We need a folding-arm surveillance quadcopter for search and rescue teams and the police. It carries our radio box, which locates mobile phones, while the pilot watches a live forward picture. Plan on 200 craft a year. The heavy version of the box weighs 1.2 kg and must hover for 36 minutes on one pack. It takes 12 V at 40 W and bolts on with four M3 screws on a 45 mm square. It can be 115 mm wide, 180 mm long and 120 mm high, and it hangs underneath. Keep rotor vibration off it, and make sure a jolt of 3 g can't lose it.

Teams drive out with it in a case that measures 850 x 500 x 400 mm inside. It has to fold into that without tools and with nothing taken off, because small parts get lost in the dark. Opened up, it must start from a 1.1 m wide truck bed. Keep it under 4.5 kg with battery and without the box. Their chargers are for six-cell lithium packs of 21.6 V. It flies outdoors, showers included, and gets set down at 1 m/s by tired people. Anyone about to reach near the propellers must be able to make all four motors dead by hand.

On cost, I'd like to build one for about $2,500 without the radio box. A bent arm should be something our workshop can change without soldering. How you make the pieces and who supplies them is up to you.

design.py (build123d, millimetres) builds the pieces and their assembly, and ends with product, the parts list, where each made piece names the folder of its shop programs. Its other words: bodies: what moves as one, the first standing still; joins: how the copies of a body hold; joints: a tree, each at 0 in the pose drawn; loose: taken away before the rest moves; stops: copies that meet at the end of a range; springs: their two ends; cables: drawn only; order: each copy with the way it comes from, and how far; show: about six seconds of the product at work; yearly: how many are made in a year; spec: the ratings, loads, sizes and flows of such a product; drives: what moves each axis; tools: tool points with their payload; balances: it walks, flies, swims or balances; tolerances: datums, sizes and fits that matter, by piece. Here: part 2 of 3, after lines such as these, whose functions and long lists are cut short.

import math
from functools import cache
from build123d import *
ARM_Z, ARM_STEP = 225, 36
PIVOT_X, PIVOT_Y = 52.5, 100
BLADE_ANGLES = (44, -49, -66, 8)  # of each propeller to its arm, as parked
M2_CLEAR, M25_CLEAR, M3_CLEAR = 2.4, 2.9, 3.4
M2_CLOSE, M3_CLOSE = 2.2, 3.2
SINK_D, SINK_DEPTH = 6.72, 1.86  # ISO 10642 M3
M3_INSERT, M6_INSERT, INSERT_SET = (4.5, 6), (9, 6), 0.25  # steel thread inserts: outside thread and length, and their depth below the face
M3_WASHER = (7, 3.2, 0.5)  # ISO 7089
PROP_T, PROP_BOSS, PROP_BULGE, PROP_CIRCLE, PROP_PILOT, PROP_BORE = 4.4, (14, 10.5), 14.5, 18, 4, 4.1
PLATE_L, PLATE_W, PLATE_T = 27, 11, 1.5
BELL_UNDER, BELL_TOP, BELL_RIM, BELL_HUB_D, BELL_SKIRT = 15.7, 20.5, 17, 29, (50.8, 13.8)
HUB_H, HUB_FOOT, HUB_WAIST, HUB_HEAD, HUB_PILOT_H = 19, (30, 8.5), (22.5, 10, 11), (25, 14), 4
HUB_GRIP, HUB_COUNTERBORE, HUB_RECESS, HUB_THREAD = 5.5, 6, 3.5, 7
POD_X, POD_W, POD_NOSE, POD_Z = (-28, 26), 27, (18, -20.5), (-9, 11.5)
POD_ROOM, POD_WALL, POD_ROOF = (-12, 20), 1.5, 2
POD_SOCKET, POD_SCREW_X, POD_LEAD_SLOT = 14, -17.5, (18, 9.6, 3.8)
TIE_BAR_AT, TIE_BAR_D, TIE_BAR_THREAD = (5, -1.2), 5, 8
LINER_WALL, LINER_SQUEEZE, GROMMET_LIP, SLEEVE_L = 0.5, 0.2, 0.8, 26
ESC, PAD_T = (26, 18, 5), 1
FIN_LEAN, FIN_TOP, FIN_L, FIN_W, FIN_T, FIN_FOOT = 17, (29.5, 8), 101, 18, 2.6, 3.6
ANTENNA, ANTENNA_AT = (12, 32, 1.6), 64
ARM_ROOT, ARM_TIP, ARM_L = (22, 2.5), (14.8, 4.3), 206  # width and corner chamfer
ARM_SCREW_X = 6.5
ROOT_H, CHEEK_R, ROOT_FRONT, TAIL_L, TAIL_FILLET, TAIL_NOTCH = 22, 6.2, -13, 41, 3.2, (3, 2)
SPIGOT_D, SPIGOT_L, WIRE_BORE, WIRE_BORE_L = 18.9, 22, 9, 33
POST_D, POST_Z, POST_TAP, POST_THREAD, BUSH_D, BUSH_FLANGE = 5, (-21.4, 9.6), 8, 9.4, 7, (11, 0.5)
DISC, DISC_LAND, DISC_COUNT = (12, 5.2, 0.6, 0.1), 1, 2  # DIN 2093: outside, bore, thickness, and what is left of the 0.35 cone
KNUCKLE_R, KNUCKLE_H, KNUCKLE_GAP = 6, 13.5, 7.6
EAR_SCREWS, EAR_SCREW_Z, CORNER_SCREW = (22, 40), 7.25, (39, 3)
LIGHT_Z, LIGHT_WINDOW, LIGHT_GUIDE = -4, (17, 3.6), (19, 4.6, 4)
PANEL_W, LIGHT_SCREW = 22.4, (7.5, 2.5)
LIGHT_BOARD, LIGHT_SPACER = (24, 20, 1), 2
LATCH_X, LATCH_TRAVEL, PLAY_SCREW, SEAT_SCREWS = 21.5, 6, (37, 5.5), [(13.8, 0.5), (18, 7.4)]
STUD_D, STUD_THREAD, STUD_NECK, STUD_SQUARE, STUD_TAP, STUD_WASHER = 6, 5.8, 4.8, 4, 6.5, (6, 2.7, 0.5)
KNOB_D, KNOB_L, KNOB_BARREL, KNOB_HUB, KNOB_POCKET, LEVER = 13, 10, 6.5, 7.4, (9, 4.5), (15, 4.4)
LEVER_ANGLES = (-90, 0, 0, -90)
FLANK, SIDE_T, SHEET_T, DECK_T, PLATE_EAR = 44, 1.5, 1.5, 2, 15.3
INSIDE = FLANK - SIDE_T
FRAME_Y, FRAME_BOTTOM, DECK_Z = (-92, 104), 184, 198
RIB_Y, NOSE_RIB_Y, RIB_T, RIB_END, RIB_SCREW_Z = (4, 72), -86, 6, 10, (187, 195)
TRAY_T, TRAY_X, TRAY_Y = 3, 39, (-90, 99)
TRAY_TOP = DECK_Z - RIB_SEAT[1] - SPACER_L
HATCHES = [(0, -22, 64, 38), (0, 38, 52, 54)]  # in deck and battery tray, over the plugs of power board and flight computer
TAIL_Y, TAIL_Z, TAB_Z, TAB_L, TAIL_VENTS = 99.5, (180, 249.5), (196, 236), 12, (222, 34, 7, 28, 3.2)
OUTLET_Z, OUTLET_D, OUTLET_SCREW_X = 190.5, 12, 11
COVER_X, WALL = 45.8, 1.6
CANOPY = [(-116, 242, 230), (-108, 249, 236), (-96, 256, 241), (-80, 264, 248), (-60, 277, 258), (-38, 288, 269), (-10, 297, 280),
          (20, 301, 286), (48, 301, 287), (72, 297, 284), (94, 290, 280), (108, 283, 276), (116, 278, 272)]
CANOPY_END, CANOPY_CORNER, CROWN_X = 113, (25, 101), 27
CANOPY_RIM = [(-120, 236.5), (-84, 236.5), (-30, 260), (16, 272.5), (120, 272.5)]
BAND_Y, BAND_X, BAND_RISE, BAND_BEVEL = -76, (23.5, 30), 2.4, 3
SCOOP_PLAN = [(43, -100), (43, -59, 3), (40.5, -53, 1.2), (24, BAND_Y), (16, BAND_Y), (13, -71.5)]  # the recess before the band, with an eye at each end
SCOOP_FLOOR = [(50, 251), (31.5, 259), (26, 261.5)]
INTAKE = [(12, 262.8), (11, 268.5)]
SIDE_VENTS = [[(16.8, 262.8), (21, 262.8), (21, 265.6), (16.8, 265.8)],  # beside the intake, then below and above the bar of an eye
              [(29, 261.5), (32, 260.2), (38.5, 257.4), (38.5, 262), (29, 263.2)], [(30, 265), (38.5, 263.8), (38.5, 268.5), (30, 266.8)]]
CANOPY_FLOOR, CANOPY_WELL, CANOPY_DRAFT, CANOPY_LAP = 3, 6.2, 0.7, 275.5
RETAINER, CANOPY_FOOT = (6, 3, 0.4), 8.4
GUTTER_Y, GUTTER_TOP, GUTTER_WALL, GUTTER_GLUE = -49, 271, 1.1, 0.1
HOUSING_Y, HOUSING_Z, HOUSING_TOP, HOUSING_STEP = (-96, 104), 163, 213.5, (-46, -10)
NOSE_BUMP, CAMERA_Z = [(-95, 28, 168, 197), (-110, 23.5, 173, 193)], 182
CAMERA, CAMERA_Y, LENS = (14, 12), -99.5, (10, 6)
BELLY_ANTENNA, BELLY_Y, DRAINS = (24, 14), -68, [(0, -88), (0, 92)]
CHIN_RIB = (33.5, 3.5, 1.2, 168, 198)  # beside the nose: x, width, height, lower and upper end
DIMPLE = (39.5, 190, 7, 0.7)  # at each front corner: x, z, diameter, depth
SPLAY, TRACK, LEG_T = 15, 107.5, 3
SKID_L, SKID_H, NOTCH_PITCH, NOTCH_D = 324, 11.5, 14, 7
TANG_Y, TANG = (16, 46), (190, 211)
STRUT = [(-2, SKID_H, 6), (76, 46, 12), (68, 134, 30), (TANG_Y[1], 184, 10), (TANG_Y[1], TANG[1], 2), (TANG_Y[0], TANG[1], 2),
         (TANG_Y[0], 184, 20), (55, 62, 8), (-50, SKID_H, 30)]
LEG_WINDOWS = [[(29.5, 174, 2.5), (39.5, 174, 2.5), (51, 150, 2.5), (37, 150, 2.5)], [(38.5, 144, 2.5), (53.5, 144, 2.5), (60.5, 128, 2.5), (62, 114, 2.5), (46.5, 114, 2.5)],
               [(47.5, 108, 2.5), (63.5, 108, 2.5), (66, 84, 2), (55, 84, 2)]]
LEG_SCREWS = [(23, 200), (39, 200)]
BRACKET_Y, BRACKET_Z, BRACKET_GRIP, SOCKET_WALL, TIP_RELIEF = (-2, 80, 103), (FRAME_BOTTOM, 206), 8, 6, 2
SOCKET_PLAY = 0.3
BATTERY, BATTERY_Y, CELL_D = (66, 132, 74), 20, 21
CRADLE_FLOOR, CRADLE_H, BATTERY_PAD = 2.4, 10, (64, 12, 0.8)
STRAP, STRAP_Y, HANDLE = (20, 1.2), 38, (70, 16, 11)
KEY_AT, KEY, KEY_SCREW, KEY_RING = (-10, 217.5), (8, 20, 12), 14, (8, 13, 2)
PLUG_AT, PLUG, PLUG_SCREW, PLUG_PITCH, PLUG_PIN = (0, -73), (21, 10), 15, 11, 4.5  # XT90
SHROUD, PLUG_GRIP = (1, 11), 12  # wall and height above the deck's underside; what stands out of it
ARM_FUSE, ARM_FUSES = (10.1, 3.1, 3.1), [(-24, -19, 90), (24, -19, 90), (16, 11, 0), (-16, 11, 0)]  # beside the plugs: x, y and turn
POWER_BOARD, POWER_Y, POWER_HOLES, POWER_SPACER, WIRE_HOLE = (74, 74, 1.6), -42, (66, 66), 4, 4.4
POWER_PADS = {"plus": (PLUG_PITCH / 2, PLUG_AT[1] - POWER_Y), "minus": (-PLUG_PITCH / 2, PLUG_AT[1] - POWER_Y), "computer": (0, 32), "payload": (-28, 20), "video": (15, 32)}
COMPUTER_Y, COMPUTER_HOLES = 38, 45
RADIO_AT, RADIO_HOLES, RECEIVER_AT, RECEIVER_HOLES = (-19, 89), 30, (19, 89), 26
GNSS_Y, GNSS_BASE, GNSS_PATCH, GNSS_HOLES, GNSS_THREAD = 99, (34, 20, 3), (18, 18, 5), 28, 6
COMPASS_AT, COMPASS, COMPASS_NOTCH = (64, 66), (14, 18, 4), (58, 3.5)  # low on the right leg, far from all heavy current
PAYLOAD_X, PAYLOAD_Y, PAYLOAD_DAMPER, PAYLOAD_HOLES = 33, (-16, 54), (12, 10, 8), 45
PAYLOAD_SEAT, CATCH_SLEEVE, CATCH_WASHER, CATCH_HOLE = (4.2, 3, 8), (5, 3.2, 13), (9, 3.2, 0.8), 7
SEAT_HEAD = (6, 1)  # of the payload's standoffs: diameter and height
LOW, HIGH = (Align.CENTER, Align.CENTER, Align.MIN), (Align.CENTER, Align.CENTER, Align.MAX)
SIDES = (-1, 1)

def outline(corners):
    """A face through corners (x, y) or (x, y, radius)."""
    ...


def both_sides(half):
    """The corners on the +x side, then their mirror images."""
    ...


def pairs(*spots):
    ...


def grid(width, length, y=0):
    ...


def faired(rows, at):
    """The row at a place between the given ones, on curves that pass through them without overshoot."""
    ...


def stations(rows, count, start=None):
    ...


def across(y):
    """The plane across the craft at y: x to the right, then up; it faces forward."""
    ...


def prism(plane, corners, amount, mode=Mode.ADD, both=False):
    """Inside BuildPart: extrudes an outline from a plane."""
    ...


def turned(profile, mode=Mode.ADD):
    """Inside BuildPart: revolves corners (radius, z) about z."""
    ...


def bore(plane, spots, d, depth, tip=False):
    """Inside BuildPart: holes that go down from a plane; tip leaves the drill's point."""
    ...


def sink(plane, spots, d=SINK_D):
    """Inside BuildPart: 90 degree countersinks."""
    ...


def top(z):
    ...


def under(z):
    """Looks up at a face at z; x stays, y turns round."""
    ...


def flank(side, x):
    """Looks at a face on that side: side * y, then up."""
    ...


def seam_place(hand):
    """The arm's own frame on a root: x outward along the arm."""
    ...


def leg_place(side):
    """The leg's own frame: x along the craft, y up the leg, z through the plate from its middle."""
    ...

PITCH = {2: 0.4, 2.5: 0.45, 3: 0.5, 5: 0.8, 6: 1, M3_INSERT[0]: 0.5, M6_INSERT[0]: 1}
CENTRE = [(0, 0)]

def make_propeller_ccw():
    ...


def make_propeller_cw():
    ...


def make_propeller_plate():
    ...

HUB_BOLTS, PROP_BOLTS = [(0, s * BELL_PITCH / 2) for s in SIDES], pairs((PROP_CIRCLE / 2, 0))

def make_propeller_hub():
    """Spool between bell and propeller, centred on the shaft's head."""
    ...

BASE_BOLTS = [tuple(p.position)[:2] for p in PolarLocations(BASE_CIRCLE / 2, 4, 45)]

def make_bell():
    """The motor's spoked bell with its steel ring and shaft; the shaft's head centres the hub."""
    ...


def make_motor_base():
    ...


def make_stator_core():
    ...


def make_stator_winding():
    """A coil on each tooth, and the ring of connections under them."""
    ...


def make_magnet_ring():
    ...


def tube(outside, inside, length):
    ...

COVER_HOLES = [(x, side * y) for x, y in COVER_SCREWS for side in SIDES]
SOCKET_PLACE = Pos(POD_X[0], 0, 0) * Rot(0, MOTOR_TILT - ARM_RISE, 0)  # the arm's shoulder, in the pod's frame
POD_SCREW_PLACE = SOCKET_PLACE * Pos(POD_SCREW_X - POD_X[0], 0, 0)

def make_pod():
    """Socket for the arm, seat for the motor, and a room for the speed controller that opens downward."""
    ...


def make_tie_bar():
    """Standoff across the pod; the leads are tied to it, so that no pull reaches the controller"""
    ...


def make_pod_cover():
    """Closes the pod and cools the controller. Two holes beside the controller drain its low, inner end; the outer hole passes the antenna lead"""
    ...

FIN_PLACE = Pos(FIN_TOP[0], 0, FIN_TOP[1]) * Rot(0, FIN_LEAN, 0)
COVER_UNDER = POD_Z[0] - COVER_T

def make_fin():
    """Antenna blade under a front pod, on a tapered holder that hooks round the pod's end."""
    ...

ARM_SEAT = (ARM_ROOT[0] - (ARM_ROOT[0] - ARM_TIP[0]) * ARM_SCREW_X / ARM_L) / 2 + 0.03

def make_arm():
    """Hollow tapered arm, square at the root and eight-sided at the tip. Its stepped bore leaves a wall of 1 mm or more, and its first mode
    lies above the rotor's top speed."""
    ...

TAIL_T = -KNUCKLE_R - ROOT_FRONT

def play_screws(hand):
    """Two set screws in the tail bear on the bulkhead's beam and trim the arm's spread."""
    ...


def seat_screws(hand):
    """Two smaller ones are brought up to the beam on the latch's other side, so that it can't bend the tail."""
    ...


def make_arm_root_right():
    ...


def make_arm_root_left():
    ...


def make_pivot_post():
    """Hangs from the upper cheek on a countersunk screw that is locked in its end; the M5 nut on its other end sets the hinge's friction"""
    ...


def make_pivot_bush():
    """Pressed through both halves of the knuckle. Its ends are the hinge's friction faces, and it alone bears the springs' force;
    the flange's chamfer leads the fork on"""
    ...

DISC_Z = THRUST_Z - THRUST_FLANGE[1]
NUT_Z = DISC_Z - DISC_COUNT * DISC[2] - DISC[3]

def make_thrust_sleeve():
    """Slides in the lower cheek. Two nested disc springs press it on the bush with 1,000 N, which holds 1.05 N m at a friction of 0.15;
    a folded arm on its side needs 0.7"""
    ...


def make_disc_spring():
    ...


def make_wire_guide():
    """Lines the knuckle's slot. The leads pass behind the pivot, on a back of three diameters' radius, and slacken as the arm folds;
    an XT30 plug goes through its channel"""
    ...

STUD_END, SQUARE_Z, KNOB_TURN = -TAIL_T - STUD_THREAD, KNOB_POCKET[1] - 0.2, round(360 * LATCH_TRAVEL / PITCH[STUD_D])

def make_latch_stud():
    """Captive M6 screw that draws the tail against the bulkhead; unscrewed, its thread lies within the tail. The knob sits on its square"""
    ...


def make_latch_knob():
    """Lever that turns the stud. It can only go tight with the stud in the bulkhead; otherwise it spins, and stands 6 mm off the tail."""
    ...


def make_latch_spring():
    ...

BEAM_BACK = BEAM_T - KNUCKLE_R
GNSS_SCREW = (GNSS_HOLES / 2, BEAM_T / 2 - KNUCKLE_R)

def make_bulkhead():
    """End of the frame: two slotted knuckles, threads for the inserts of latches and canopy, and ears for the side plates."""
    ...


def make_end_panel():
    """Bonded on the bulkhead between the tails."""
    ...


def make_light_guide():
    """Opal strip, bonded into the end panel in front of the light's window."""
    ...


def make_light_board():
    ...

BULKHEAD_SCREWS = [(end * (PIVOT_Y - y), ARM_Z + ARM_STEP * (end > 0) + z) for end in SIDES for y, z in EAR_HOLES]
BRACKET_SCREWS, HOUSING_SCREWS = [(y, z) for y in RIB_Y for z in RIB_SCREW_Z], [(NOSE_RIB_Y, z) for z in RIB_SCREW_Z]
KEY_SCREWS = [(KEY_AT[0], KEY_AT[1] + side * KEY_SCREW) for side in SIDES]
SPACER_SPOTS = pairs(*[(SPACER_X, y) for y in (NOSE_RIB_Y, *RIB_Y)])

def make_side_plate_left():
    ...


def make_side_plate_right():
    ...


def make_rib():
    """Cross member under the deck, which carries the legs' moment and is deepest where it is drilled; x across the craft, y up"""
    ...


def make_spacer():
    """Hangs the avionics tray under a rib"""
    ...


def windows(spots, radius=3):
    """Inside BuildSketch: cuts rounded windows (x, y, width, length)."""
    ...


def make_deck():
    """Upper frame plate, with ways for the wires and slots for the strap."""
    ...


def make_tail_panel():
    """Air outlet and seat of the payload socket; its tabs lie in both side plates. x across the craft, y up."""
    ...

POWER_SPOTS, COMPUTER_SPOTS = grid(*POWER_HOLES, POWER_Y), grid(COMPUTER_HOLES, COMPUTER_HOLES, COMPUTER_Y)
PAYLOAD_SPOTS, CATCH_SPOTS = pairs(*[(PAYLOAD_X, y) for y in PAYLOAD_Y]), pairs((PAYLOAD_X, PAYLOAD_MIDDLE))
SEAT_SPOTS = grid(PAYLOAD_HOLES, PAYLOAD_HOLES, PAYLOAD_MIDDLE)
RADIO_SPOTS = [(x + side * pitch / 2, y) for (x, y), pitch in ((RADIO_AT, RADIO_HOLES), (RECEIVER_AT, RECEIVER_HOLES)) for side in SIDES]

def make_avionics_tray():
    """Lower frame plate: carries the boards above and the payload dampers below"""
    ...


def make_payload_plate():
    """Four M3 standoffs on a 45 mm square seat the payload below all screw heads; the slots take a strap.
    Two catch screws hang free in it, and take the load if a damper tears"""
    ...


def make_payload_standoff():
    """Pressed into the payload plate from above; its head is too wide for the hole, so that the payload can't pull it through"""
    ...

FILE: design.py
def make_power_board():
    with BuildPart() as part:
        with BuildSketch():
            RectangleRounded(*POWER_BOARD[:2], 3)
        extrude(amount=POWER_BOARD[2])
        bore(top(POWER_BOARD[2]), grid(*POWER_HOLES), M3_CLOSE, POWER_BOARD[2])
        bore(top(POWER_BOARD[2]), [POWER_PADS["plus"], POWER_PADS["minus"]], WIRE_HOLE, POWER_BOARD[2])
    return part.part


def make_battery_tray():
    """Locates the pack on the deck; its walls are notched for the strap"""
    width, length = BATTERY[0] + 0.6, BATTERY[1] + 0.6
    with BuildPart() as part:
        with BuildSketch():
            with Locations((0, BATTERY_Y)):
                RectangleRounded(width + 2 * WALL, length + 2 * WALL, 7)
            windows(HATCHES)
        extrude(amount=CRADLE_H)
        with BuildSketch(top(CRADLE_FLOOR)):
            with Locations((0, BATTERY_Y)):
                RectangleRounded(width, length, 7 - WALL)
        extrude(amount=CRADLE_H, mode=Mode.SUBTRACT)
        with Locations(*pairs((BATTERY[0] / 2 + 2, STRAP_Y))):
            Box(4.4, STRAP[0] + 2, CRADLE_H, align=LOW, mode=Mode.SUBTRACT)
        bore(top(CRADLE_FLOOR), SPACER_SPOTS[2:], M3_CLEAR, CRADLE_FLOOR)
        sink(top(CRADLE_FLOOR), SPACER_SPOTS[2:], SINK_D + 0.2)
    return part.part


# ---------------------------------------------------------------- legs

def make_leg():
    """Strut with a knee on a long notched skid."""
    end = SKID_L / 2
    notches = [y for k in range(7) for y in (-end + 24 + k * NOTCH_PITCH, end - 24 - k * NOTCH_PITCH) if not -66 < y < 10]
    with BuildPart() as part:
        with BuildSketch():
            add(outline([(-end, 0, 4), (end, 0, 4), (end, SKID_H, 3), *STRUT, (-end, SKID_H, 3)]))
            for window in LEG_WINDOWS:
                add(outline(window), mode=Mode.SUBTRACT)
            with Locations(*[(y, SKID_H + 0.5) for y in notches]):
                Circle(NOTCH_D / 2, mode=Mode.SUBTRACT)
        extrude(amount=LEG_T / 2, both=True)
        bore(top(LEG_T / 2), LEG_SCREWS, 3, LEG_T)
    return part.part


def leg_bracket(side):
    """Rail on the flank with a slanted socket; two screws draw the leg's tang against its outer wall."""
    leg, (low, high), (front, knee, rear) = Plane(leg_place(side)), BRACKET_Z, BRACKET_Y
    outer = lambda z: TRACK - (z - leg.origin.Z) * math.tan(math.radians(SPLAY)) + (LEG_T / 2 + SOCKET_WALL) / math.cos(math.radians(SPLAY))
    socket = (TANG_Y[0] - 6, TANG_Y[1] + 6)
    with BuildPart() as part:
        prism(across(socket[1]), [(side * FLANK, low), (side * outer(low), low, 1), (side * outer(high), high, 1), (side * FLANK, high)], socket[1] - socket[0])
        prism(top(low), [(side * x, y) for x, y in [(FLANK, front), (FLANK + BRACKET_GRIP, front), (FLANK + BRACKET_GRIP, socket[0] + 1), (FLANK + 12, socket[0] + 1),
                                                    (FLANK + 12, knee), (FLANK + 1, rear), (FLANK, rear)]], high - low - 3)
        ends = (TANG_Y[0] - SOCKET_PLAY, TANG_Y[1] + SOCKET_PLAY)
        prism(leg.offset(-side * SOCKET_PLAY / 2), [(ends[0], 150), (ends[1], 150), (ends[1], TANG[1]), (ends[0], TANG[1])], (LEG_T + SOCKET_PLAY) / 2, mode=Mode.SUBTRACT, both=True)
        spots = [(side * y, z) for y, z in BRACKET_SCREWS]
        bore(flank(side, FLANK + BRACKET_GRIP), spots, M3_CLEAR, BRACKET_GRIP)
        with BuildSketch(flank(side, FLANK + BRACKET_GRIP)):
            with Locations((side * (RIB_Y[1] - 4), low + 7)):
                RectangleRounded(18, 18, 0.9)
        extrude(amount=12, mode=Mode.SUBTRACT)
        bore(leg.offset(LEG_T / 2 + (SOCKET_WALL if side > 0 else TIP_RELIEF)), LEG_SCREWS, M3_CLEAR, SOCKET_WALL + LEG_T + TIP_RELIEF)
    return part.part


def make_leg_bracket_left():
    return leg_bracket(-1)


def make_leg_bracket_right():
    return leg_bracket(1)


# ---------------------------------------------------------------- covers

def canopy_section(y, crown, shoulder, inset):
    """Flat crown, a crease, and a cheek that rolls over into the flank."""
    drop, floor = crown - shoulder, ARM_Z - 15
    crown -= inset
    cheek = [(CROWN_X, crown - 1), (35, crown - 1 - 0.2 * drop), (42 - inset / 4, crown - 0.6 * drop), (COVER_X - inset / 2, crown - drop), (COVER_X + 1.5, crown - 1.6 * drop)]
    at = lambda side, c: Vector(side * c[0], y, c[1])
    edges = [Edge.make_three_point_arc(at(-1, cheek[0]), (0, y, crown), at(1, cheek[0])), Edge.make_line(at(-1, (cheek[-1][0], floor - 10)), at(1, (cheek[-1][0], floor - 10)))]
    for side in SIDES:
        edges += [Edge.make_spline([at(side, c) for c in cheek], parameters=[0, 2, 4, 5.5, 7]), Edge.make_line(at(side, cheek[-1]), at(side, (cheek[-1][0], floor - 10)))]
    return Wire(edges)


def steepness(y):
    """The upright measure of a wall 1 thick, on the crown at y."""
    return math.hypot(1.05, (faired(CANOPY, min(y + 1, CANOPY[-1][0]))[1] - faired(CANOPY, max(y - 1, CANOPY[0][0]))[1]) / 2)


def canopy_dome(wall):
    return Solid.make_loft([canopy_section(*row, wall * steepness(row[0])) for row in stations(CANOPY, 22)])


def canopy_band(wall):
    sections = []
    for y, crown, _ in stations(CANOPY, 18, BAND_Y - 3):
        x, z = faired([(BAND_Y - 3, BAND_X[0]), (50, BAND_X[1]), (CANOPY[-1][0], BAND_X[1] - 1)], y)[1] - wall / 2, crown + BAND_RISE - wall * steepness(y)
        points = [Vector(px, y, pz) for px, pz in both_sides([(x + 2 * BAND_BEVEL, z - 8), (x, z - 0.8)])]
        sections.append(Wire([Edge.make_line(*points[:2]), Edge.make_three_point_arc(points[1], (0, y, z), points[2]), Edge.make_line(*points[2:]), Edge.make_line(points[3], points[0])]))
    return Solid.make_loft(sections)


def canopy_body(wall):
    """Dome and band within the drafted flanks, less the scoop; all moved in by wall."""
    inset = wall - (CANOPY_LAP - ARM_Z) * math.tan(math.radians(CANOPY_DRAFT))
    x, end, corner = COVER_X - inset, CANOPY_END - inset, CANOPY_CORNER[1] - inset / 2
    plan = both_sides([(CANOPY_CORNER[0], -end, 10), (x, -corner, 10), (x, corner, 10), (CANOPY_CORNER[0], end, 10)])
    dome, band, recess = canopy_dome(wall), canopy_band(wall), outline(both_sides(SCOOP_PLAN))
    with BuildPart() as scoop:
        with BuildSketch(top(SCOOP_FLOOR[0][1] - 4)):
            add(recess)
            if wall:
                offset(amount=wall + 0.2, kind=Kind.INTERSECTION)
        extrude(amount=50, taper=-1)
        prism(Plane.XZ, both_sides([*[(x, z - 1.1 * wall) for x, z in reversed(SCOOP_FLOOR)], (SCOOP_FLOOR[0][0], 310)]), 120, mode=Mode.INTERSECT)
    with BuildPart() as part:
        add(dome)
        add(band)
        extrude(top(ARM_Z) * outline(plan), 100, dir=(0, 0, 1), taper=CANOPY_DRAFT, mode=Mode.INTERSECT)
        add(scoop.part, mode=Mode.SUBTRACT)
    return part.part


CANOPY_SCREWS = [(x, end * (PIVOT_Y - CORNER_SCREW[1]), ARM_Z + ARM_STEP * (end > 0) + ROOT_H / 2) for end in SIDES for x in (-CORNER_SCREW[0], CORNER_SCREW[0])]


def above_rim(reach):
    """All that lies above the canopy's lower edge, to so far outside it."""
    (_, front), (_, rear), end = CANOPY_RIM[0], CANOPY_RIM[-1], CANOPY_END + reach
    with BuildPart() as part:
        prism(Plane.YZ, [(-end, front), *CANOPY_RIM[1:-1], (end, rear), (end, 330), (-end, 330)], COVER_X + reach, both=True)
    return part.part


def canopy_outside():
    """The canopy filled solid, with the wells of its screws, and feet that hold their retaining washers."""
    body, above = canopy_body(0), above_rim(10)
    with BuildPart() as part:
        add(body)
        add(above, mode=Mode.INTERSECT)
        with Locations(*CANOPY_SCREWS):
            Cylinder(CANOPY_FOOT / 2, 1, align=LOW)
            Cylinder(RETAINER[0] / 2 + 0.2, RETAINER[2] + 0.1, align=LOW, mode=Mode.SUBTRACT)
        for x, y, z in CANOPY_SCREWS:
            bore(top(z + CANOPY_FLOOR), [(x, y)], M3_CLEAR, CANOPY_FLOOR)
            with Locations((x, y, z + CANOPY_FLOOR)):
                Cone(CANOPY_WELL / 2, CANOPY_WELL / 2 + 0.5, 30, align=LOW, mode=Mode.SUBTRACT)
    return part.part


def canopy_room():
    """The hollow, round the four bosses that lean on the corners."""
    body = canopy_body(WALL)
    with BuildPart() as part:
        add(body)
        for x, y, z in CANOPY_SCREWS:
            with BuildSketch(top(z - 2)):
                with Locations(Pos(x, y) * Rot(0, 0, math.degrees(math.atan2(y / 4, x))) * Pos(5, 0)):
                    SlotCenterToCenter(10, CANOPY_WELL + 2.8)
            extrude(amount=30, taper=-1, mode=Mode.SUBTRACT)
    return part.part


def canopy_vents(front=BAND_Y - 2):
    """The intakes under the band and two slots in each eye, from behind their walls forward to y = front."""
    rear, slots = SCOOP_PLAN[2][1] + 2, [[(side * x, z) for x, z in corners] for side in SIDES for corners in SIDE_VENTS]
    with BuildPart() as part:
        for corners in [both_sides(INTAKE), *slots]:
            prism(across(rear), corners, rear - front)
    return part.part


def make_canopy():
    """Dome with a raised band, an air intake at the band's front, and two angular vents."""
    outside, room, vents = canopy_outside(), canopy_room(), canopy_vents()
    with BuildPart() as part:
        add(outside)
        add(room, mode=Mode.SUBTRACT)
        add(vents, mode=Mode.SUBTRACT)
    return part.part


def make_gutter():
    """Trough bonded and sealed in behind the canopy's vents. Air leaves it over the back wall; rain runs along its floor and out of the eyes' lower slots"""
    sill = [(x, z + 0.1) for x, z in ((SCOOP_FLOOR[-1][0], INTAKE[0][1]), *SIDE_VENTS[1][:3])]
    (edge, low), rear, room = sill[-1], GUTTER_Y + GUTTER_WALL, canopy_body(WALL + GUTTER_GLUE)
    with BuildPart() as part:
        prism(across(rear), both_sides([*[(x, z - GUTTER_WALL) for x, z in sill], (COVER_X, low - GUTTER_WALL), (COVER_X, GUTTER_TOP)]), rear - BAND_Y + 1)
        prism(across(GUTTER_Y), both_sides([*sill, (edge + 1, low), (edge + 1, GUTTER_TOP)]), rear - BAND_Y + 1, mode=Mode.SUBTRACT)
        add(room, mode=Mode.INTERSECT)
    return part.part


def nose_bump(inset):
    rings = [across(y + inset * (k > 0) + 4 * (inset > 0) * (k == 0)) * outline(both_sides([(x - inset - 3, low + inset), (x - inset, low + inset + 3), (x - inset, high - inset - 4), (x - inset - 4, high - inset)]))
             for k, (y, x, low, high) in enumerate(NOSE_BUMP)]
    return Solid.make_loft([ring.outer_wire() for ring in rings], ruled=True)


def make_lower_housing():
    """Tub round the avionics, with the camera's nose in front."""
    (front, rear), bump, hollow = HOUSING_Y, nose_bump(0), nose_bump(WALL)
    rib_x, rib_w, rib_h, rib_low, rib_high = CHIN_RIB
    plan = lambda inset: both_sides([(30, front + inset, 8), (COVER_X - inset, front + inset + 1.6, 3 - inset), (COVER_X - inset, rear - inset, 2 - inset)])
    with BuildPart() as part:
        prism(top(HOUSING_Z), plan(0), HOUSING_TOP - HOUSING_Z)
        chamfer(part.edges().group_by(Axis.Z)[0], 1.2)
        add(bump)
        for side in SIDES:
            prism(Plane.YZ.offset(side * rib_x), [(front + 1, rib_low - 2), (front + 1, rib_high + 2), (front - rib_h, rib_high), (front - rib_h, rib_low)], rib_w / 2, both=True)
        prism(top(HOUSING_Z + WALL), plan(WALL), 100, mode=Mode.SUBTRACT)
        add(hollow, mode=Mode.SUBTRACT)
        prism(Plane.YZ, [(HOUSING_STEP[0], HOUSING_TOP), (HOUSING_STEP[1], FRAME_BOTTOM - 0.3), (rear + 1, FRAME_BOTTOM - 0.3), (rear + 1, HOUSING_TOP)], 60, mode=Mode.SUBTRACT, both=True)
        prism(top(HOUSING_TOP - WALL), both_sides([(30, -PIVOT_Y - 4), (41, front + 2.4)]), WALL)
        # A dimple at each front corner, and a notch for the compass lead
        for side in SIDES:
            bore(Plane((side * 30, front, 0), (COVER_X - 30, side * 1.6, 0), (side * 1.6, 30 - COVER_X, 0)), [(side * (DIMPLE[0] - 30), DIMPLE[1])], *DIMPLE[2:])
        with Locations((COVER_X, COMPASS_NOTCH[0], FRAME_BOTTOM)):
            Box(3 * WALL, COMPASS_NOTCH[1], COMPASS_NOTCH[1], align=HIGH, mode=Mode.SUBTRACT)
        # Pads that bear on the side plates
        for side in SIDES:
            spots = [(side * y, z) for y, z in HOUSING_SCREWS]
            with BuildSketch(flank(side, FLANK)):
                with Locations(*spots):
                    Circle(3.2)
            extrude(amount=WALL)
            bore(flank(side, COVER_X), spots, M3_CLEAR, COVER_X - FLANK)
        # Camera between two cheeks
        with BuildSketch(Plane.YZ.offset(CAMERA[0] / 2 + 0.1)):
            with Locations((CAMERA_Y - 2, CAMERA_Z)):
                Rectangle(14.4, 9)
        cheek = extrude(amount=17)
        mirror(cheek, Plane.YZ)
        bore(across(NOSE_BUMP[1][0]), [(0, CAMERA_Z)], LENS[0] + 0.6, 3)
        for side in SIDES:
            bore(flank(side, 30), [(side * CAMERA_Y, CAMERA_Z)], M2_CLEAR, 30)
            bore(flank(side, 30), [(side * CAMERA_Y, CAMERA_Z)], 4.4, 30 - CAMERA[0] / 2 - 3)
        # Floor: posts under the tray, the antenna's hole and the drains
        with Locations(*[(x, y, HOUSING_Z) for x, y in PAYLOAD_SPOTS + CATCH_SPOTS]):
            Cylinder(4.5, TRAY_TOP - TRAY_T - HOUSING_Z, align=LOW)
        bore(top(TRAY_TOP), PAYLOAD_SPOTS + CATCH_SPOTS + DRAINS, M3_CLEAR, 10)
        bore(top(TRAY_TOP), [(0, BELLY_Y)], 6.5, 10)
    return part.part



HEADS = {("ISO7380", 2.5): (4.7, 1.4, 1.5), ("ISO7380", 3): (5.7, 1.65, 2), ("ISO4762", 2): (3.8, 2, 1.5), ("ISO4762", 3): (5.5, 3, 2.5),
         ("ISO10642", 3): (SINK_D, 0, 2), ("ISO4026", 2.5): (2.5, 0, 1.3), ("ISO4026", 3): (3, 0, 1.5)}


@cache
def make_screw(name):
    """By its name, as "ISO7380 M3x8"; the origin lies on the face that bears on the work."""
    kind, size = name.split()
    d, length = map(float, size.lstrip("M").split("x"))
    head, height, key = HEADS[kind, d]
    shape = {"ISO4762": [(d / 2, 0), (head / 2, 0), (head / 2, height - 0.2), (head / 2 - 0.2, height)], "ISO10642": [(d / 2, -SINK_DEPTH), (head / 2, 0)], "ISO4026": [(d / 2, 0)],
             "ISO7380": [(d / 2, 0), (head / 2, 0), (head / 2, 0.25), (0.4 * head, 0.68 * height), (0.24 * head, height)]}[kind]
    with BuildPart() as part:
        turned([(0, -length), (d / 2 - 0.3, -length), (d / 2, 0.3 - length), *shape, (0, height)])
        with BuildSketch(top(height)):
            RegularPolygon(key / 2, 6, major_radius=False)
        extrude(amount=-0.4 * d, mode=Mode.SUBTRACT)
    return part.part


def make_lock_nut():
    """ISO 7040 M5."""
    with BuildPart() as part:
        with BuildSketch():
            RegularPolygon(4, 6, major_radius=False)
        extrude(amount=4.7)
        turned([(0, 0), (4, 0), (4.7, 0.5), (4.7, 4.2), (4, 4.7), (0, 4.7)], Mode.INTERSECT)
        turned([(0, 4.7), (3.75, 4.7), (3.75, 5.6), (3.2, 6.2), (0, 6.2)])
        bore(top(6.2), CENTRE, POST_D, 6.2)
    return part.part


def blocks(*boxes, holes=(), d=M25_CLEAR):
    """A unit drawn as boxes (x, y, z of the underside, width, length, height), with upright holes."""
    with BuildPart() as part:
        for x, y, z, width, length, height in boxes:
            with BuildSketch(top(z)):
                with Locations((x, y)):
                    RectangleRounded(width, length, min(1.5, width / 4, length / 4))
            extrude(amount=height)
        if holes:
            bore(top(40), holes, d, 80)
    return part.part


def make_speed_controller():
    return blocks((0, 0, 0, *ESC[:2], 1.4), (0, 0, 1.4, *ESC[:2], 1.4), *[(x, y, 2.8, 5, 5, 1) for x in (-3, 3, 9) for y in (-4.5, 4.5)], (-9.5, 0, 2.8, 4, 14, ESC[2] - 2.8))


def make_lead_grommet():
    """Lines the pod's slot under the motor's leads; z from the pod's top."""
    length, width = POD_LEAD_SLOT[1:]
    with BuildPart() as part:
        for grow, height, mode in ((2 * LINER_WALL, GROMMET_LIP, Mode.ADD), (LINER_SQUEEZE, -POD_ROOF - LINER_WALL, Mode.ADD), (-2 * LINER_WALL, 2 * POD_ROOF, Mode.SUBTRACT)):
            with BuildSketch():
                SlotOverall(length + grow, width + grow, rotation=90)
            extrude(amount=height, both=grow < 0, mode=mode)
    return part.part


def make_flight_computer():
    return blocks((0, 0, 0, 52, 52, 1.6), (0, 0, 1.6, 24, 24, 10), *[(x, 0, 1.6, 5, 34, 4.3) for x in (-23, 23)], *[(0, y, 1.6, 34, 5, 4.3) for y in (-23, 23)],
                  holes=grid(COMPUTER_HOLES, COMPUTER_HOLES), d=3.2)


def make_radio(pitch, height):
    return blocks((0, 0, 0, pitch + 6, 18, 3), (0, 0, 3, pitch - 6, 18, height - 3), holes=pairs((pitch / 2, 0)))


GNSS_SPOTS = pairs((GNSS_SCREW[0], PIVOT_Y - GNSS_SCREW[1]))


def make_satellite_module():
    """On the rear bulkhead, with its patch above the pack's top."""
    return blocks((0, GNSS_Y, 0, *GNSS_BASE), (0, GNSS_Y, GNSS_BASE[2], *GNSS_PATCH), holes=GNSS_SPOTS)


def make_battery():
    """Eighteen upright 21700 cells between two end caps, with the protection board in front and a webbing loop on top."""
    width, length, height = BATTERY
    with BuildPart() as part:
        for z in (0, height - 12):
            with BuildSketch(top(z)):
                RectangleRounded(width, length, 8)
            extrude(amount=12)
        with BuildSketch(top(12)):
            RectangleRounded(width - 10, length - 12, 4)
            with Locations((0, 5 - length / 2)):
                Rectangle(40, 10)
            with GridLocations(CELL_D + 0.8, CELL_D + 0.6, 3, 6):
                Circle(CELL_D / 2)
        extrude(amount=height - 24)
        for inset, mode in ((0, Mode.ADD), (STRAP[1], Mode.SUBTRACT)):
            prism(Plane.YZ, both_sides([(HANDLE[0] / 2 - inset, height), (HANDLE[0] / 2 - 4 - inset, height + HANDLE[2] - inset, 8 - inset)]), HANDLE[1] / 2, mode=mode, both=True)
    return part.part


CRADLE_Z = DECK_Z + DECK_T + CRADLE_FLOOR
BATTERY_Z = CRADLE_Z + BATTERY_PAD[2]


def make_strap():
    """Round the pack and under the deck."""
    loop = lambda grow: both_sides([(BATTERY[0] / 2 + grow, DECK_Z - grow, 0.1 + grow), (BATTERY[0] / 2 + grow, BATTERY_Z + BATTERY[2] + grow, 0.1 + grow)])
    with BuildPart() as part:
        prism(Plane.XZ, loop(STRAP[1]), STRAP[0] / 2, both=True)
        prism(Plane.XZ, loop(0), STRAP[0] / 2, mode=Mode.SUBTRACT, both=True)
    return part.part


KEY_PINS, KEY_PIN, KEY_PULL, PLUG_PINS = [(0, side * 5) for side in SIDES], (2, 6), 7, pairs((PLUG_PITCH / 2, 0))


def make_arming_socket():
    """z out of the flank, from the side plate's inner face."""
    with BuildPart() as part:
        add(blocks((0, 0, -7, KEY[0] + 2, KEY[1] + 1, 7), (0, 0, -4, 7, 2 * KEY_SCREW + 6, 4), (0, 0, 0, *KEY[:2], SIDE_T), holes=[(0, side * KEY_SCREW) for side in SIDES], d=2.5))
        bore(top(SIDE_T), KEY_PINS, KEY_PIN[0], KEY_PIN[1] + 0.5)
    return part.part


def make_arming_key():
    """Shorting plug, with a pull ring on its back and a screw through its shell."""
    back, (reach, width, wire) = SIDE_T + KEY[2], KEY_RING
    with BuildPart() as part:
        add(blocks((0, 0, SIDE_T, KEY[0] - 1, KEY[1], KEY[2])))
        with Locations(*[(x, y, SIDE_T) for x, y in KEY_PINS]):
            Cylinder(KEY_PIN[0] / 2, KEY_PIN[1], align=HIGH)
        for inset, mode in ((0, Mode.ADD), (wire, Mode.SUBTRACT)):
            ring = both_sides([(width / 2 - inset, back), (width / 2 - inset, back + reach - inset, 3 - inset)])
            prism(Plane.YZ, [(c[0] + (KEY[1] - width) / 2 - 1, *c[1:]) for c in ring], wire, mode=mode, both=True)
        with BuildSketch(flank(-1, (KEY[0] - 1) / 2)):
            with Locations((5, SIDE_T + KEY[2] / 2)):
                Circle(1.6)
        extrude(amount=0.6)
    return part.part


PLUG_NOSE = (PLUG[0] - 2 * SHROUD[0], PLUG[1] - 2 * SHROUD[0])


def make_battery_socket():
    """The XT90's male half, dead until the pack is plugged in, with its pins in a shroud; its flange lies under the deck."""
    with BuildPart() as part:
        add(blocks((0, 0, -4, 2 * PLUG_SCREW + 7, PLUG[1] + 2, 4), (0, 0, -10, *PLUG, 10 + SHROUD[1]), holes=pairs((PLUG_SCREW, 0)), d=2.5))
        add(blocks((0, 0, 0, *PLUG_NOSE, SHROUD[1])), mode=Mode.SUBTRACT)
        with Locations(*PLUG_PINS):
            Cylinder(PLUG_PIN / 2, SHROUD[1] - 1, align=LOW)
    return part.part


def make_battery_plug():
    """The XT90's female half, on the pack: its contacts lie sunk in the nose."""
    with BuildPart() as part:
        add(blocks((0, 0, SHROUD[1], *PLUG, PLUG_GRIP), (0, 0, 0.5, PLUG_NOSE[0] - 0.2, PLUG_NOSE[1] - 0.2, SHROUD[1])))
        bore(under(0), PLUG_PINS, PLUG_PIN, SHROUD[1])
    return part.part


def make_camera():
    """z along the lens, from the middle of the body."""
    with BuildPart() as part:
        Box(CAMERA[0], CAMERA[0], CAMERA[1])
        with Locations((0, 0, CAMERA[1] / 2)):
            Cylinder(LENS[0] / 2, LENS[1], align=LOW)
        sink(top(CAMERA[1] / 2 + LENS[1]), CENTRE, 6)
        for side in SIDES:
            bore(flank(side, CAMERA[0] / 2), CENTRE, 2, 4)
    return part.part


SMA = 6.35  # 1/4-36


def make_belly_antenna():
    d, length = BELLY_ANTENNA
    with BuildPart() as part:
        turned([(0, -length), (d / 2, -length, 3), (d / 2, 0), (SMA / 2, 0), (SMA / 2, 6), (0, 6)])
    return part.part


def make_antenna_nut():
    with BuildPart() as part:
        with BuildSketch():
            RegularPolygon(4, 6, major_radius=False)
            Circle(SMA / 2, mode=Mode.SUBTRACT)
        extrude(amount=2)
    return part.part


def make_payload_socket():
    with BuildPart() as part:
        add(blocks((0, 0, -4, 2 * OUTLET_SCREW_X + 6, OUTLET_D + 2, 4), holes=pairs((OUTLET_SCREW_X, 0)), d=2.5))
        Cylinder(OUTLET_D / 2, 12)
        bore(top(6), CENTRE, 9, 5)
    return part.part


def make_damper(d, height, stud):
    """Rubber bobbin: an M3 stud down from z = 0, an M3 thread in its top."""
    with BuildPart() as part:
        turned([(0, -stud), (1.5, -stud), (1.5, 0), (d / 2, 0), (d / 2, 1.5), (d / 2 - 0.8, height / 2), (d / 2, height - 1.5), (d / 2, height), (0, height)])
        bore(top(height), CENTRE, 3, height / 2)
    return part.part


# ---------------------------------------------------------------- places

CORNERS = [("front left", 0, -1), ("front right", 0, 1), ("rear right", 1, -1), ("rear left", 1, 1)]  # name, end of the frame, hand of the root
ENDS = [Pos(0, -PIVOT_Y, ARM_Z), Pos(0, PIVOT_Y, ARM_Z + ARM_STEP) * Rot(0, 0, 180)]
PIVOTS = [ENDS[end] * Pos(hand * PIVOT_X, 0, 0) for _, end, hand in CORNERS]
ARMS = [pivot * seam_place(hand) for pivot, (_, _, hand) in zip(PIVOTS, CORNERS)]
PODS = [arm * Pos(ARM_L, 0, 0) * SOCKET_PLACE.inverse() for arm in ARMS]
MOTORS = [pod * Pos(0, 0, POD_Z[1]) for pod in PODS]
ROTORS = [motor * Rot(0, 0, angle) for motor, angle in zip(MOTORS, BLADE_ANGLES)]
LATCHES = [ENDS[end] * Pos(hand * LATCH_X, ROOT_FRONT, 0) * Rot(90, 0, 0) for _, end, hand in CORNERS]
KNOBS = [latch * Rot(0, 0, angle) for latch, angle in zip(LATCHES, LEVER_ANGLES)]
HUB_TOP = BELL_TOP + HUB_H
FLIP, FORWARD, BACKWARD = Rot(180, 0, 0), Rot(90, 0, 0), Rot(-90, 0, 0)
PLATE_PLACES = [Location(Plane.YZ.offset(x)) for x in (-FLANK, INSIDE)]
KEY_PLACE = PLATE_PLACES[1] * Pos(*KEY_AT)
CAMERA_PLACE = Pos(0, CAMERA_Y, CAMERA_Z) * FORWARD
BOARD_Z, PAYLOAD_Z = TRAY_TOP + POWER_SPACER, HOUSING_Z - PAYLOAD_DAMPER[1] - SHEET_T
CATCH_Z, GNSS_Z = HOUSING_Z - CATCH_SLEEVE[2], ARM_Z + ARM_STEP + ROOT_H / 2
COMPASS_PLACE = leg_place(1) * Pos(*COMPASS_AT, -LEG_T / 2) * FLIP
TIE_BAR_PLACE = Pos(TIE_BAR_AT[0], 0, TIE_BAR_AT[1])
ESC_X = POD_ROOM[0] + 0.8 + ESC[0] / 2
SCREWS = {"Plate screw, thread lock": "ISO7380 M3x8", "Deck screw, thread lock": "ISO7380 M3x16", "Battery tray screw, thread lock": "ISO10642 M3x20",
          "Avionics tray screw, thread lock": "ISO7380 M3x8", "Bracket screw, thread lock": "ISO7380 M3x16", "Leg screw, thread lock": "ISO7380 M3x10", "Housing screw": "ISO7380 M3x8",
          "Canopy screw": "ISO7380 M3x8", "Power board screw": "ISO7380 M3x10", "Computer screw": "ISO7380 M3x10", "Catch screw, thread lock": "ISO7380 M3x25",
          "Payload screw, thread lock": "ISO7380 M3x6", "Radio screw": "ISO7380 M2.5x6", "Satellite screw": "ISO7380 M2.5x8", "Socket screw": "ISO7380 M2.5x6",
          "Play screw, thread lock": "ISO4026 M3x6", "Seat screw, thread lock": "ISO4026 M2.5x6", "Camera screw": "ISO4762 M2x6", "Light screw": "ISO4762 M2x6",
          "Pivot screw, thread lock": "ISO10642 M3x8", "Knob screw, thread lock": "ISO7380 M2.5x6", "Arm screw, thread lock": "ISO7380 M3x6",
          "Pod screw, thread lock": "ISO7380 M3x8", "Tie bar screw, thread lock": "ISO7380 M3x8", "Motor screw, thread lock": "ISO7380 M3x8", "Cover screw, thread lock": "ISO4762 M2x5",
          "Fin screw, thread lock": "ISO4762 M2x8", "Hub screw, thread lock": "ISO4762 M3x10", "Propeller screw, thread lock": "ISO7380 M3x12"}


def placed(piece, frames, *offsets):
    """A copy of the piece at each offset in each frame."""
    return [frame * offset * piece for frame in frames for offset in offsets or [Location()]]


def level(spots, z, turn=Location()):
    return [Pos(x, y, z) * turn for x, y in spots]


def on_flanks(spots, x):
    return [Pos(side * x, y, z) * Rot(0, 90 * side, 0) for side in SIDES for y, z in spots]


def thread_insert(d, size):
    """Hangs from z = 0."""
    with BuildPart() as part:
        Cylinder(size[0] / 2, size[1], align=HIGH)
        bore(top(0), CENTRE, d, size[1])
    return part.part


def in_tails(spots):
    """Set screws with their tips on the bulkhead's beam."""
    return [pivot * Pos(x, -KNUCKLE_R - 6, z) * FORWARD for pivot, (_, _, hand) in zip(PIVOTS, CORNERS) for x, z in spots(hand)]


def screws(name, frames, *offsets):
    return placed(make_screw(SCREWS[name]), frames, *offsets)


if __name__ == "__main__":
    light_y = BEAM_BACK + LIGHT_SPACER
    assembly = Compound(children=[
        Pos(0, 0, DECK_Z) * make_deck(),  # Deck-1

        *placed(make_rib(), [Pos(0, y, 0) * FORWARD for y in (NOSE_RIB_Y, *RIB_Y)]),  # Rib
        *placed(make_spacer(), level(SPACER_SPOTS, TRAY_TOP)),  # Spacer
        Pos(0, 0, DECK_Z + DECK_T) * make_battery_tray(),  # Battery tray-1
        *screws("Deck screw, thread lock", level(SPACER_SPOTS[:2], DECK_Z + DECK_T)),  # Deck screw, thread lock
        *screws("Battery tray screw, thread lock", level(SPACER_SPOTS[2:], CRADLE_Z - 0.1)),  # Battery tray screw, thread lock
        *placed(blocks((0, 0, 0, *BATTERY_PAD)), [Pos(0, y, CRADLE_Z) for y in RIB_Y]),  # Battery pad
        PLATE_PLACES[0] * make_side_plate_left(),  # Side plate left-1
        PLATE_PLACES[1] * make_side_plate_right(),  # Side plate right-1
        *screws("Plate screw, thread lock", on_flanks(BULKHEAD_SCREWS, FLANK)),  # Plate screw, thread lock
        Pos(0, TAIL_Y + DECK_T, 0) * FORWARD * make_tail_panel(),  # Tail panel-1
        *placed(make_bulkhead(), ENDS),  # Bulkhead
        *placed(make_wire_guide(), [pivot * Rot(0, 90 - 90 * hand, 0) for pivot, (_, _, hand) in zip(PIVOTS, CORNERS)]),  # Wire guide
        *placed(make_pivot_bush(), PIVOTS),  # Pivot bush
        *placed(thread_insert(STUD_D, M6_INSERT), LATCHES, Pos(0, 0, -TAIL_T - INSERT_SET)),  # Latch insert
        *placed(thread_insert(3, M3_INSERT), [Pos(x, y, z - INSERT_SET) for x, y, z in CANOPY_SCREWS]),  # Canopy insert
        *placed(make_end_panel(), ENDS, Pos(0, -KNUCKLE_R, 0) * FORWARD),  # End panel
        *placed(make_light_guide(), ENDS, Pos(0, -KNUCKLE_R, LIGHT_Z) * FORWARD),  # Light guide
        *placed(tube(4, 2.2, LIGHT_SPACER), ENDS, *[Pos(x, light_y, z) * FORWARD for x, z in pairs(LIGHT_SCREW)]),  # Light spacer
        *placed(make_light_board(), ENDS, Pos(0, light_y + LIGHT_BOARD[2], 0) * FORWARD),  # Light board
        *screws("Light screw", ENDS, *[Pos(x, light_y + LIGHT_BOARD[2], z) * BACKWARD for x, z in pairs(LIGHT_SCREW)]),  # Light screw
        Pos(0, 0, TRAY_TOP - TRAY_T) * make_avionics_tray(),  # Avionics tray-1
        *screws("Avionics tray screw, thread lock", level(SPACER_SPOTS, TRAY_TOP - TRAY_T, FLIP)),  # Avionics tray screw, thread lock
        *placed(tube(6, 3.2, POWER_SPACER), level(POWER_SPOTS + COMPUTER_SPOTS, TRAY_TOP)),  # Board spacer
        Pos(0, POWER_Y, BOARD_Z) * make_power_board(),  # Power board-1
        *placed(blocks((0, 0, 0, *ARM_FUSE)), [Pos(x, y + POWER_Y, BOARD_Z + POWER_BOARD[2]) * Rot(0, 0, turn) for x, y, turn in ARM_FUSES]),  # Arm fuse
        *screws("Power board screw", level(POWER_SPOTS, BOARD_Z + POWER_BOARD[2])),  # Power board screw
        Pos(0, COMPUTER_Y, BOARD_Z) * make_flight_computer(),  # Flight computer-1
        *screws("Computer screw", level(COMPUTER_SPOTS, BOARD_Z + 1.6)),  # Computer screw
        Pos(*RADIO_AT, TRAY_TOP) * make_radio(RADIO_HOLES, 9),  # Data radio-1
        Pos(*RECEIVER_AT, TRAY_TOP) * make_radio(RECEIVER_HOLES, 7),  # Command receiver-1
        *screws("Radio screw", level(RADIO_SPOTS, TRAY_TOP + 3)),  # Radio screw
        Pos(0, 0, GNSS_Z) * make_satellite_module(),  # Satellite module-1
        *screws("Satellite screw", level(GNSS_SPOTS, GNSS_Z + GNSS_BASE[2])),  # Satellite screw
        COMPASS_PLACE * blocks((0, 0, 0, *COMPASS)),  # Compass-1
        Pos(*PLUG_AT, DECK_Z) * make_battery_socket(),  # Battery socket-1
        Pos(*PLUG_AT, DECK_Z) * make_battery_plug(),  # Battery plug-1
        KEY_PLACE * make_arming_socket(),  # Arming socket-1
        KEY_PLACE * make_arming_key(),  # Arming key-1
        *screws("Socket screw", level(pairs((PLUG_SCREW, PLUG_AT[1])), DECK_Z + DECK_T) + on_flanks(KEY_SCREWS, FLANK)[2:]),  # Socket screw
        Pos(0, BATTERY_Y, BATTERY_Z) * make_battery(),  # Battery-1
        Pos(0, STRAP_Y, 0) * make_strap(),  # Battery strap-1
        Location() * make_canopy(),  # Canopy-1
        Location() * make_gutter(),  # Gutter-1
        *screws("Canopy screw", [Pos(x, y, z + CANOPY_FLOOR) for x, y, z in CANOPY_SCREWS]),  # Canopy screw
        *placed(tube(*RETAINER), [Pos(x, y, z + 0.05) for x, y, z in CANOPY_SCREWS]),  # Retaining washer
        Location() * make_lower_housing(),  # Lower housing-1
        *screws("Housing screw", on_flanks(HOUSING_SCREWS, COVER_X)),  # Housing screw
        CAMERA_PLACE * make_camera(),  # Camera-1
        *screws("Camera screw", on_flanks([(CAMERA_Y, CAMERA_Z)], CAMERA[0] / 2 + 3)),  # Camera screw
        Pos(0, BELLY_Y, HOUSING_Z) * make_belly_antenna(),  # Video antenna-1
        Pos(0, BELLY_Y, HOUSING_Z + WALL) * make_antenna_nut(),  # Antenna nut-1
        Pos(0, TAIL_Y, OUTLET_Z) * BACKWARD * make_payload_socket(),  # Payload socket-1
        *screws("Socket screw", [Pos(x, TAIL_Y + DECK_T, z) * BACKWARD for x, z in pairs((OUTLET_SCREW_X, OUTLET_Z))]),  # Socket screw
        *placed(make_damper(*PAYLOAD_DAMPER), level(PAYLOAD_SPOTS, HOUSING_Z, FLIP)),  # Payload damper
        Pos(0, 0, PAYLOAD_Z) * make_payload_plate(),  # Payload plate-1
        *screws("Payload screw, thread lock", level(PAYLOAD_SPOTS, PAYLOAD_Z, FLIP)),  # Payload screw, thread lock
        *placed(make_payload_standoff(), level(SEAT_SPOTS, PAYLOAD_Z + SHEET_T, FLIP)),  # Payload standoff
        *placed(tube(*CATCH_SLEEVE), level(CATCH_SPOTS, CATCH_Z)),  # Catch sleeve
        *placed(tube(*CATCH_WASHER), level(CATCH_SPOTS, CATCH_Z, FLIP)),  # Catch washer
        *screws("Catch screw, thread lock", level(CATCH_SPOTS, CATCH_Z - CATCH_WASHER[2], FLIP)),  # Catch screw, thread lock
        Location() * make_leg_bracket_left(),  # Leg bracket left-1
        Location() * make_leg_bracket_right(),  # Leg bracket right-1
        *placed(tube(*M3_WASHER), on_flanks(BRACKET_SCREWS, FLANK + BRACKET_GRIP)),  # Bracket washer
        *screws("Bracket screw, thread lock", on_flanks(BRACKET_SCREWS, FLANK + BRACKET_GRIP + M3_WASHER[2])),  # Bracket screw, thread lock
        *placed(make_leg(), map(leg_place, SIDES)),  # Leg
        *screws("Leg screw, thread lock", [leg_place(s) * Pos(*at, 0) * Rot(90 - 90 * s, 0, 0) * Pos(0, 0, LEG_T / 2 + SOCKET_WALL) for s in SIDES for at in LEG_SCREWS]),  # Leg screw, thread lock
        *placed(make_arm_root_left(), PIVOTS[::2]),  # Arm root left
        *placed(make_arm_root_right(), PIVOTS[1::2]),  # Arm root right
        *screws("Play screw, thread lock", in_tails(play_screws)),  # Play screw, thread lock
        *screws("Seat screw, thread lock", in_tails(seat_screws)),  # Seat screw, thread lock
        *placed(make_pivot_post(), PIVOTS),  # Pivot post
        *screws("Pivot screw, thread lock", PIVOTS, Pos(0, 0, ROOT_H / 2)),  # Pivot screw, thread lock
        *placed(make_thrust_sleeve(), PIVOTS),  # Thrust sleeve
        *placed(make_disc_spring(), PIVOTS, *[Pos(0, 0, DISC_Z - k * DISC[2]) for k in range(DISC_COUNT)]),  # Disc spring
        *placed(make_lock_nut(), PIVOTS, Pos(0, 0, NUT_Z) * FLIP),  # Pivot nut
        *placed(make_latch_stud(), KNOBS),  # Latch stud
        *placed(make_latch_spring(), LATCHES),  # Latch spring
        *placed(make_latch_knob(), KNOBS),  # Latch knob
        *placed(tube(*STUD_WASHER), LATCHES, Pos(0, 0, KNOB_L)),  # Knob washer
        *screws("Knob screw, thread lock", LATCHES, Pos(0, 0, KNOB_L + STUD_WASHER[2])),  # Knob screw, thread lock
        *placed(tube(WIRE_BORE + LINER_SQUEEZE, WIRE_BORE - 2 * LINER_WALL, SLEEVE_L), ARMS, Pos(SPIGOT_L + 2, 0, 0) * Rot(0, -90, 0)),  # Wire sleeve
        *placed(make_arm(), ARMS),  # Arm
        *screws("Arm screw, thread lock", ARMS, Pos(ARM_SCREW_X, 0, ARM_SEAT), FLIP * Pos(ARM_SCREW_X, 0, ARM_SEAT)),  # Arm screw, thread lock
        *placed(make_pod(), PODS),  # Pod
        *screws("Pod screw, thread lock", PODS, *[POD_SCREW_PLACE * turn * Pos(0, 0, POD_W / 2) for turn in (FORWARD, BACKWARD)]),  # Pod screw, thread lock
        *placed(make_tie_bar(), PODS, TIE_BAR_PLACE * FORWARD),  # Tie bar
        *screws("Tie bar screw, thread lock", PODS, *[TIE_BAR_PLACE * turn * Pos(0, 0, POD_W / 2) for turn in (FORWARD, BACKWARD)]),  # Tie bar screw, thread lock
        *placed(make_lead_grommet(), MOTORS, Pos(POD_LEAD_SLOT[0], 0, 0)),  # Lead grommet
        *placed(make_pod_cover(), PODS, Pos(0, 0, COVER_UNDER)),  # Pod cover
        *placed(blocks((0, 0, 0, *ESC[:2], PAD_T)), PODS, Pos(ESC_X, 0, POD_Z[0])),  # Thermal pad
        *placed(make_speed_controller(), PODS, Pos(ESC_X, 0, POD_Z[0] + PAD_T)),  # Speed controller
        *screws("Cover screw, thread lock", PODS, *level(COVER_HOLES[:2], COVER_UNDER, FLIP)),  # Cover screw, thread lock
        *screws("Cover screw, thread lock", PODS[2:], *level(COVER_HOLES[2:], COVER_UNDER, FLIP)),  # Cover screw, thread lock
        *placed(make_fin(), PODS[:2]),  # Fin
        *screws("Fin screw, thread lock", PODS[:2], *level(COVER_HOLES[2:], COVER_UNDER - FIN_FOOT, FLIP)),  # Fin screw, thread lock
        *placed(blocks((0, 0, 0, *ANTENNA)), PODS[:2], FIN_PLACE * Pos(-FIN_T / 2, 0, -ANTENNA_AT) * Rot(0, -90, 0) * Rot(0, 0, 90)),  # Fin antenna
        *placed(make_motor_base(), MOTORS),  # Motor base
        *screws("Motor screw, thread lock", MOTORS, *level(BASE_BOLTS, -POD_ROOF, FLIP)),  # Motor screw, thread lock
        *placed(make_stator_core(), MOTORS),  # Stator core
        *placed(make_stator_winding(), MOTORS),  # Stator winding
        *placed(make_bell(), ROTORS),  # Bell
        *placed(make_magnet_ring(), ROTORS),  # Magnet ring
        *placed(make_propeller_hub(), ROTORS, Pos(0, 0, BELL_TOP)),  # Propeller hub
        *screws("Hub screw, thread lock", ROTORS, *level(HUB_BOLTS, BELL_TOP + HUB_GRIP)),  # Hub screw, thread lock
        *placed(make_propeller_ccw(), ROTORS[::2], Pos(0, 0, HUB_TOP + PROP_T / 2)),  # Propeller CCW
        *placed(make_propeller_cw(), ROTORS[1::2], Pos(0, 0, HUB_TOP + PROP_T / 2)),  # Propeller CW
        *placed(make_propeller_plate(), ROTORS, Pos(0, 0, HUB_TOP + PROP_T)),  # Propeller plate
        *screws("Propeller screw, thread lock", ROTORS, *level(PROP_BOLTS, HUB_TOP + PROP_T + PLATE_T)),  # Propeller screw, thread lock
    ])


# ---------------------------------------------------------------- the product

def spot(place, x=0, y=0, z=0):
    return [round(v, 3) for v in (place * Pos(x, y, z)).position]


def way(place, x=0, y=0, z=0):
    return [round(v, 6) for v in ((place * Pos(x, y, z)).position - place.position).normalized()]


def copies(name, count, group=0):
    """The names of a group of copies: the second pair is copies(name, 2, 1)."""
    return [f"{name}-{group * count + k + 1}" for k in range(count)]


def put(names, direction=None, travel=30):
    return {"put": [names] if isinstance(names, str) else names, **({"from": list(direction), "travel": travel} if direction else {})}


def made(material, finish, **more):
    return {"material": material, "finish": finish, **more}


def bought(name, grams, finish="black plastic", material="ABS", **more):
    return {"bought": name, "grams": grams, "finish": finish, "material": material, **more}


def thread(d, start, end, male=False, pitch=None):
    return {"male": male, "d": d, "pitch": pitch or PITCH[d], "from": list(start), "to": list(end)}


def insert_threads(d, size):
    return [thread(size[0], (0, 0, 0), (0, 0, -size[1]), True), thread(d, (0, 0, 0), (0, 0, -size[1]))]


UP, DOWN, LEFT, RIGHT, FRONT, REAR = (0, 0, 1), (0, 0, -1), (-1, 0, 0), (1, 0, 0), (0, -1, 0), (0, 1, 0)
ANODISED, CARBON, COVERS, STEEL = "#17181b anodised", "#1d1f23 plastic", "#262a31 plastic", "stainless steel"
MADE = {"Deck": made("phenolic laminate", CARBON), "Rib": made("aluminium 6061-T6", ANODISED), "Tail panel": made("phenolic laminate", CARBON),
        "Spacer": made("aluminium 6061-T6", ANODISED), "Battery tray": made("PA12", COVERS), "Side plate left": made("aluminium 6061-T6", ANODISED),
        "Side plate right": made("aluminium 6061-T6", ANODISED), "Bulkhead": made("aluminium 7075-T6", ANODISED), "Pivot bush": made("phosphor bronze", "bronze"),
        "End panel": made("phenolic laminate", CARBON), "Light guide": made("acrylic", "#dbe8f5 plastic"), "Light board": made("FR4", "green plastic"),
        "Avionics tray": made("aluminium 6061-T6", ANODISED), "Power board": made("FR4", "green plastic"), "Wire guide": made("PA12", CARBON),
        "Canopy": made("ASA", COVERS), "Gutter": made("PA12", CARBON), "Lower housing": made("PA12", "#1b1d22 plastic"), "Payload plate": made("aluminium 6061-T6", ANODISED),
        "Leg bracket left": made("PA12", CARBON), "Leg bracket right": made("PA12", CARBON), "Leg": made("aluminium 7075-T6", ANODISED),
        "Arm root left": made("aluminium 7075-T6", ANODISED), "Arm root right": made("aluminium 7075-T6", ANODISED),
        "Pivot post": made("stainless steel 420", STEEL, threads=[thread(POST_D, (0, 0, POST_Z[0]), (0, 0, POST_Z[0] + POST_THREAD), True)]),
        "Thrust sleeve": made("stainless steel 303", STEEL),
        "Latch stud": made("stainless steel 420", STEEL, threads=[thread(STUD_D, (0, 0, STUD_END), (0, 0, -TAIL_T), True)]),
        "Latch spring": made("stainless steel 304", STEEL), "Latch knob": made("aluminium 6061-T6", "#b8202a anodised"),
        "Arm": made("aluminium 6061-T6", "#1a1e26 anodised"), "Pod": made("aluminium 6061-T6", ANODISED), "Pod cover": made("aluminium 6061-T6", ANODISED),
        "Fin": made("PA12", CARBON), "Propeller hub": made("aluminium 6061-T6", ANODISED), "Propeller plate": made("aluminium 6061-T6", "aluminium")}
MOTOR = "sensorless brushless outrunner motor 5006, 24 slots, 28 poles, 300 rpm/V, 25 V 350 W, balanced"
ARMING_PLUG = "arming key and panel socket, 2 poles, 30 V 1 A, the drives' emergency stop switch"
BOUGHT = {"Light spacer": bought("nylon spacer 4 x 2.2 x 2", 0.03, "white plastic", "PA6"), "Board spacer": bought("nylon spacer 6 x 3.2 x 4", 0.1, "white plastic", "PA6"),
          "Payload damper": bought("rubber bobbin mount 12 x 10, M3 male-female", 2.5, "black rubber", "silicone",
                                   threads=[thread(3, (0, 0, 0), (0, 0, -PAYLOAD_DAMPER[2]), True), thread(3, (0, 0, PAYLOAD_DAMPER[1]), (0, 0, PAYLOAD_DAMPER[1] / 2))]),
          "Payload standoff": bought("turned press-in standoff M3 x 8, 4.2 outside, with a 6 x 1 head", 0.6, STEEL, "stainless steel 304",
                                     threads=[thread(3, (0, 0, -SEAT_HEAD[1]), (0, 0, PAYLOAD_SEAT[2]))]),
          "Catch sleeve": bought("aluminium spacer 5 x 3.2 x 13", 0.4, ANODISED, "aluminium 6061-T6"), "Catch washer": bought("large washer ISO 7093 M3, 9 x 3.2 x 0.8", 0.35, STEEL, "stainless steel 304"),
          "Flight computer": bought("flight controller with barometer and an IMU on a weighted, damped mount inside its case, for hard mounting, 5 V 2.5 W", 33, "#1f3b2c plastic"),
          "Data radio": bought("data and video link radio 2.4 GHz, 5 V 3 W", 14, "aluminium"), "Command receiver": bought("command receiver 868 MHz, 5 V 0.5 W", 7),
          "Satellite module": bought("GNSS receiver with patch antenna, 5 V 0.3 W", 14, "#b9a88a plastic"), "Compass": bought("potted self-adhesive compass module, 5 V 0.1 W", 2),
          "Arm fuse": bought("surface-mount fuse 25 A, 32 V DC, 10.1 x 3.1 x 3.1", 0.3, "white plastic"),
          "Battery socket": bought("XT90 (2+2) panel socket 90 A, male, with two signal pins", 10, "yellow plastic", "PA6",
                                   threads=[thread(2.5, (x, y, 0), (x, y, -4)) for x, y in pairs((PLUG_SCREW, 0))]),
          "Battery plug": bought("XT90 (2+2) plug 90 A, female, on the pack's leads", 8, "yellow plastic", "PA6"),
          "Arming socket": bought(ARMING_PLUG, 3, material="PA6", threads=[thread(2.5, (0, s * KEY_SCREW, 0), (0, s * KEY_SCREW, -4)) for s in SIDES]),
          "Arming key": bought(ARMING_PLUG, 3, material="PA6"),
          "Battery": bought("lithium-ion battery pack 6S3P 21700, 21.6 V 15 Ah 324 Wh, with protection circuit, thermistor, and a 90 A soft-start output switch on an enable lead",
                            1350, "#20242b plastic"),
          "Battery strap": bought("hook-and-loop battery strap 20 mm", 8, "black fabric", "fabric"),
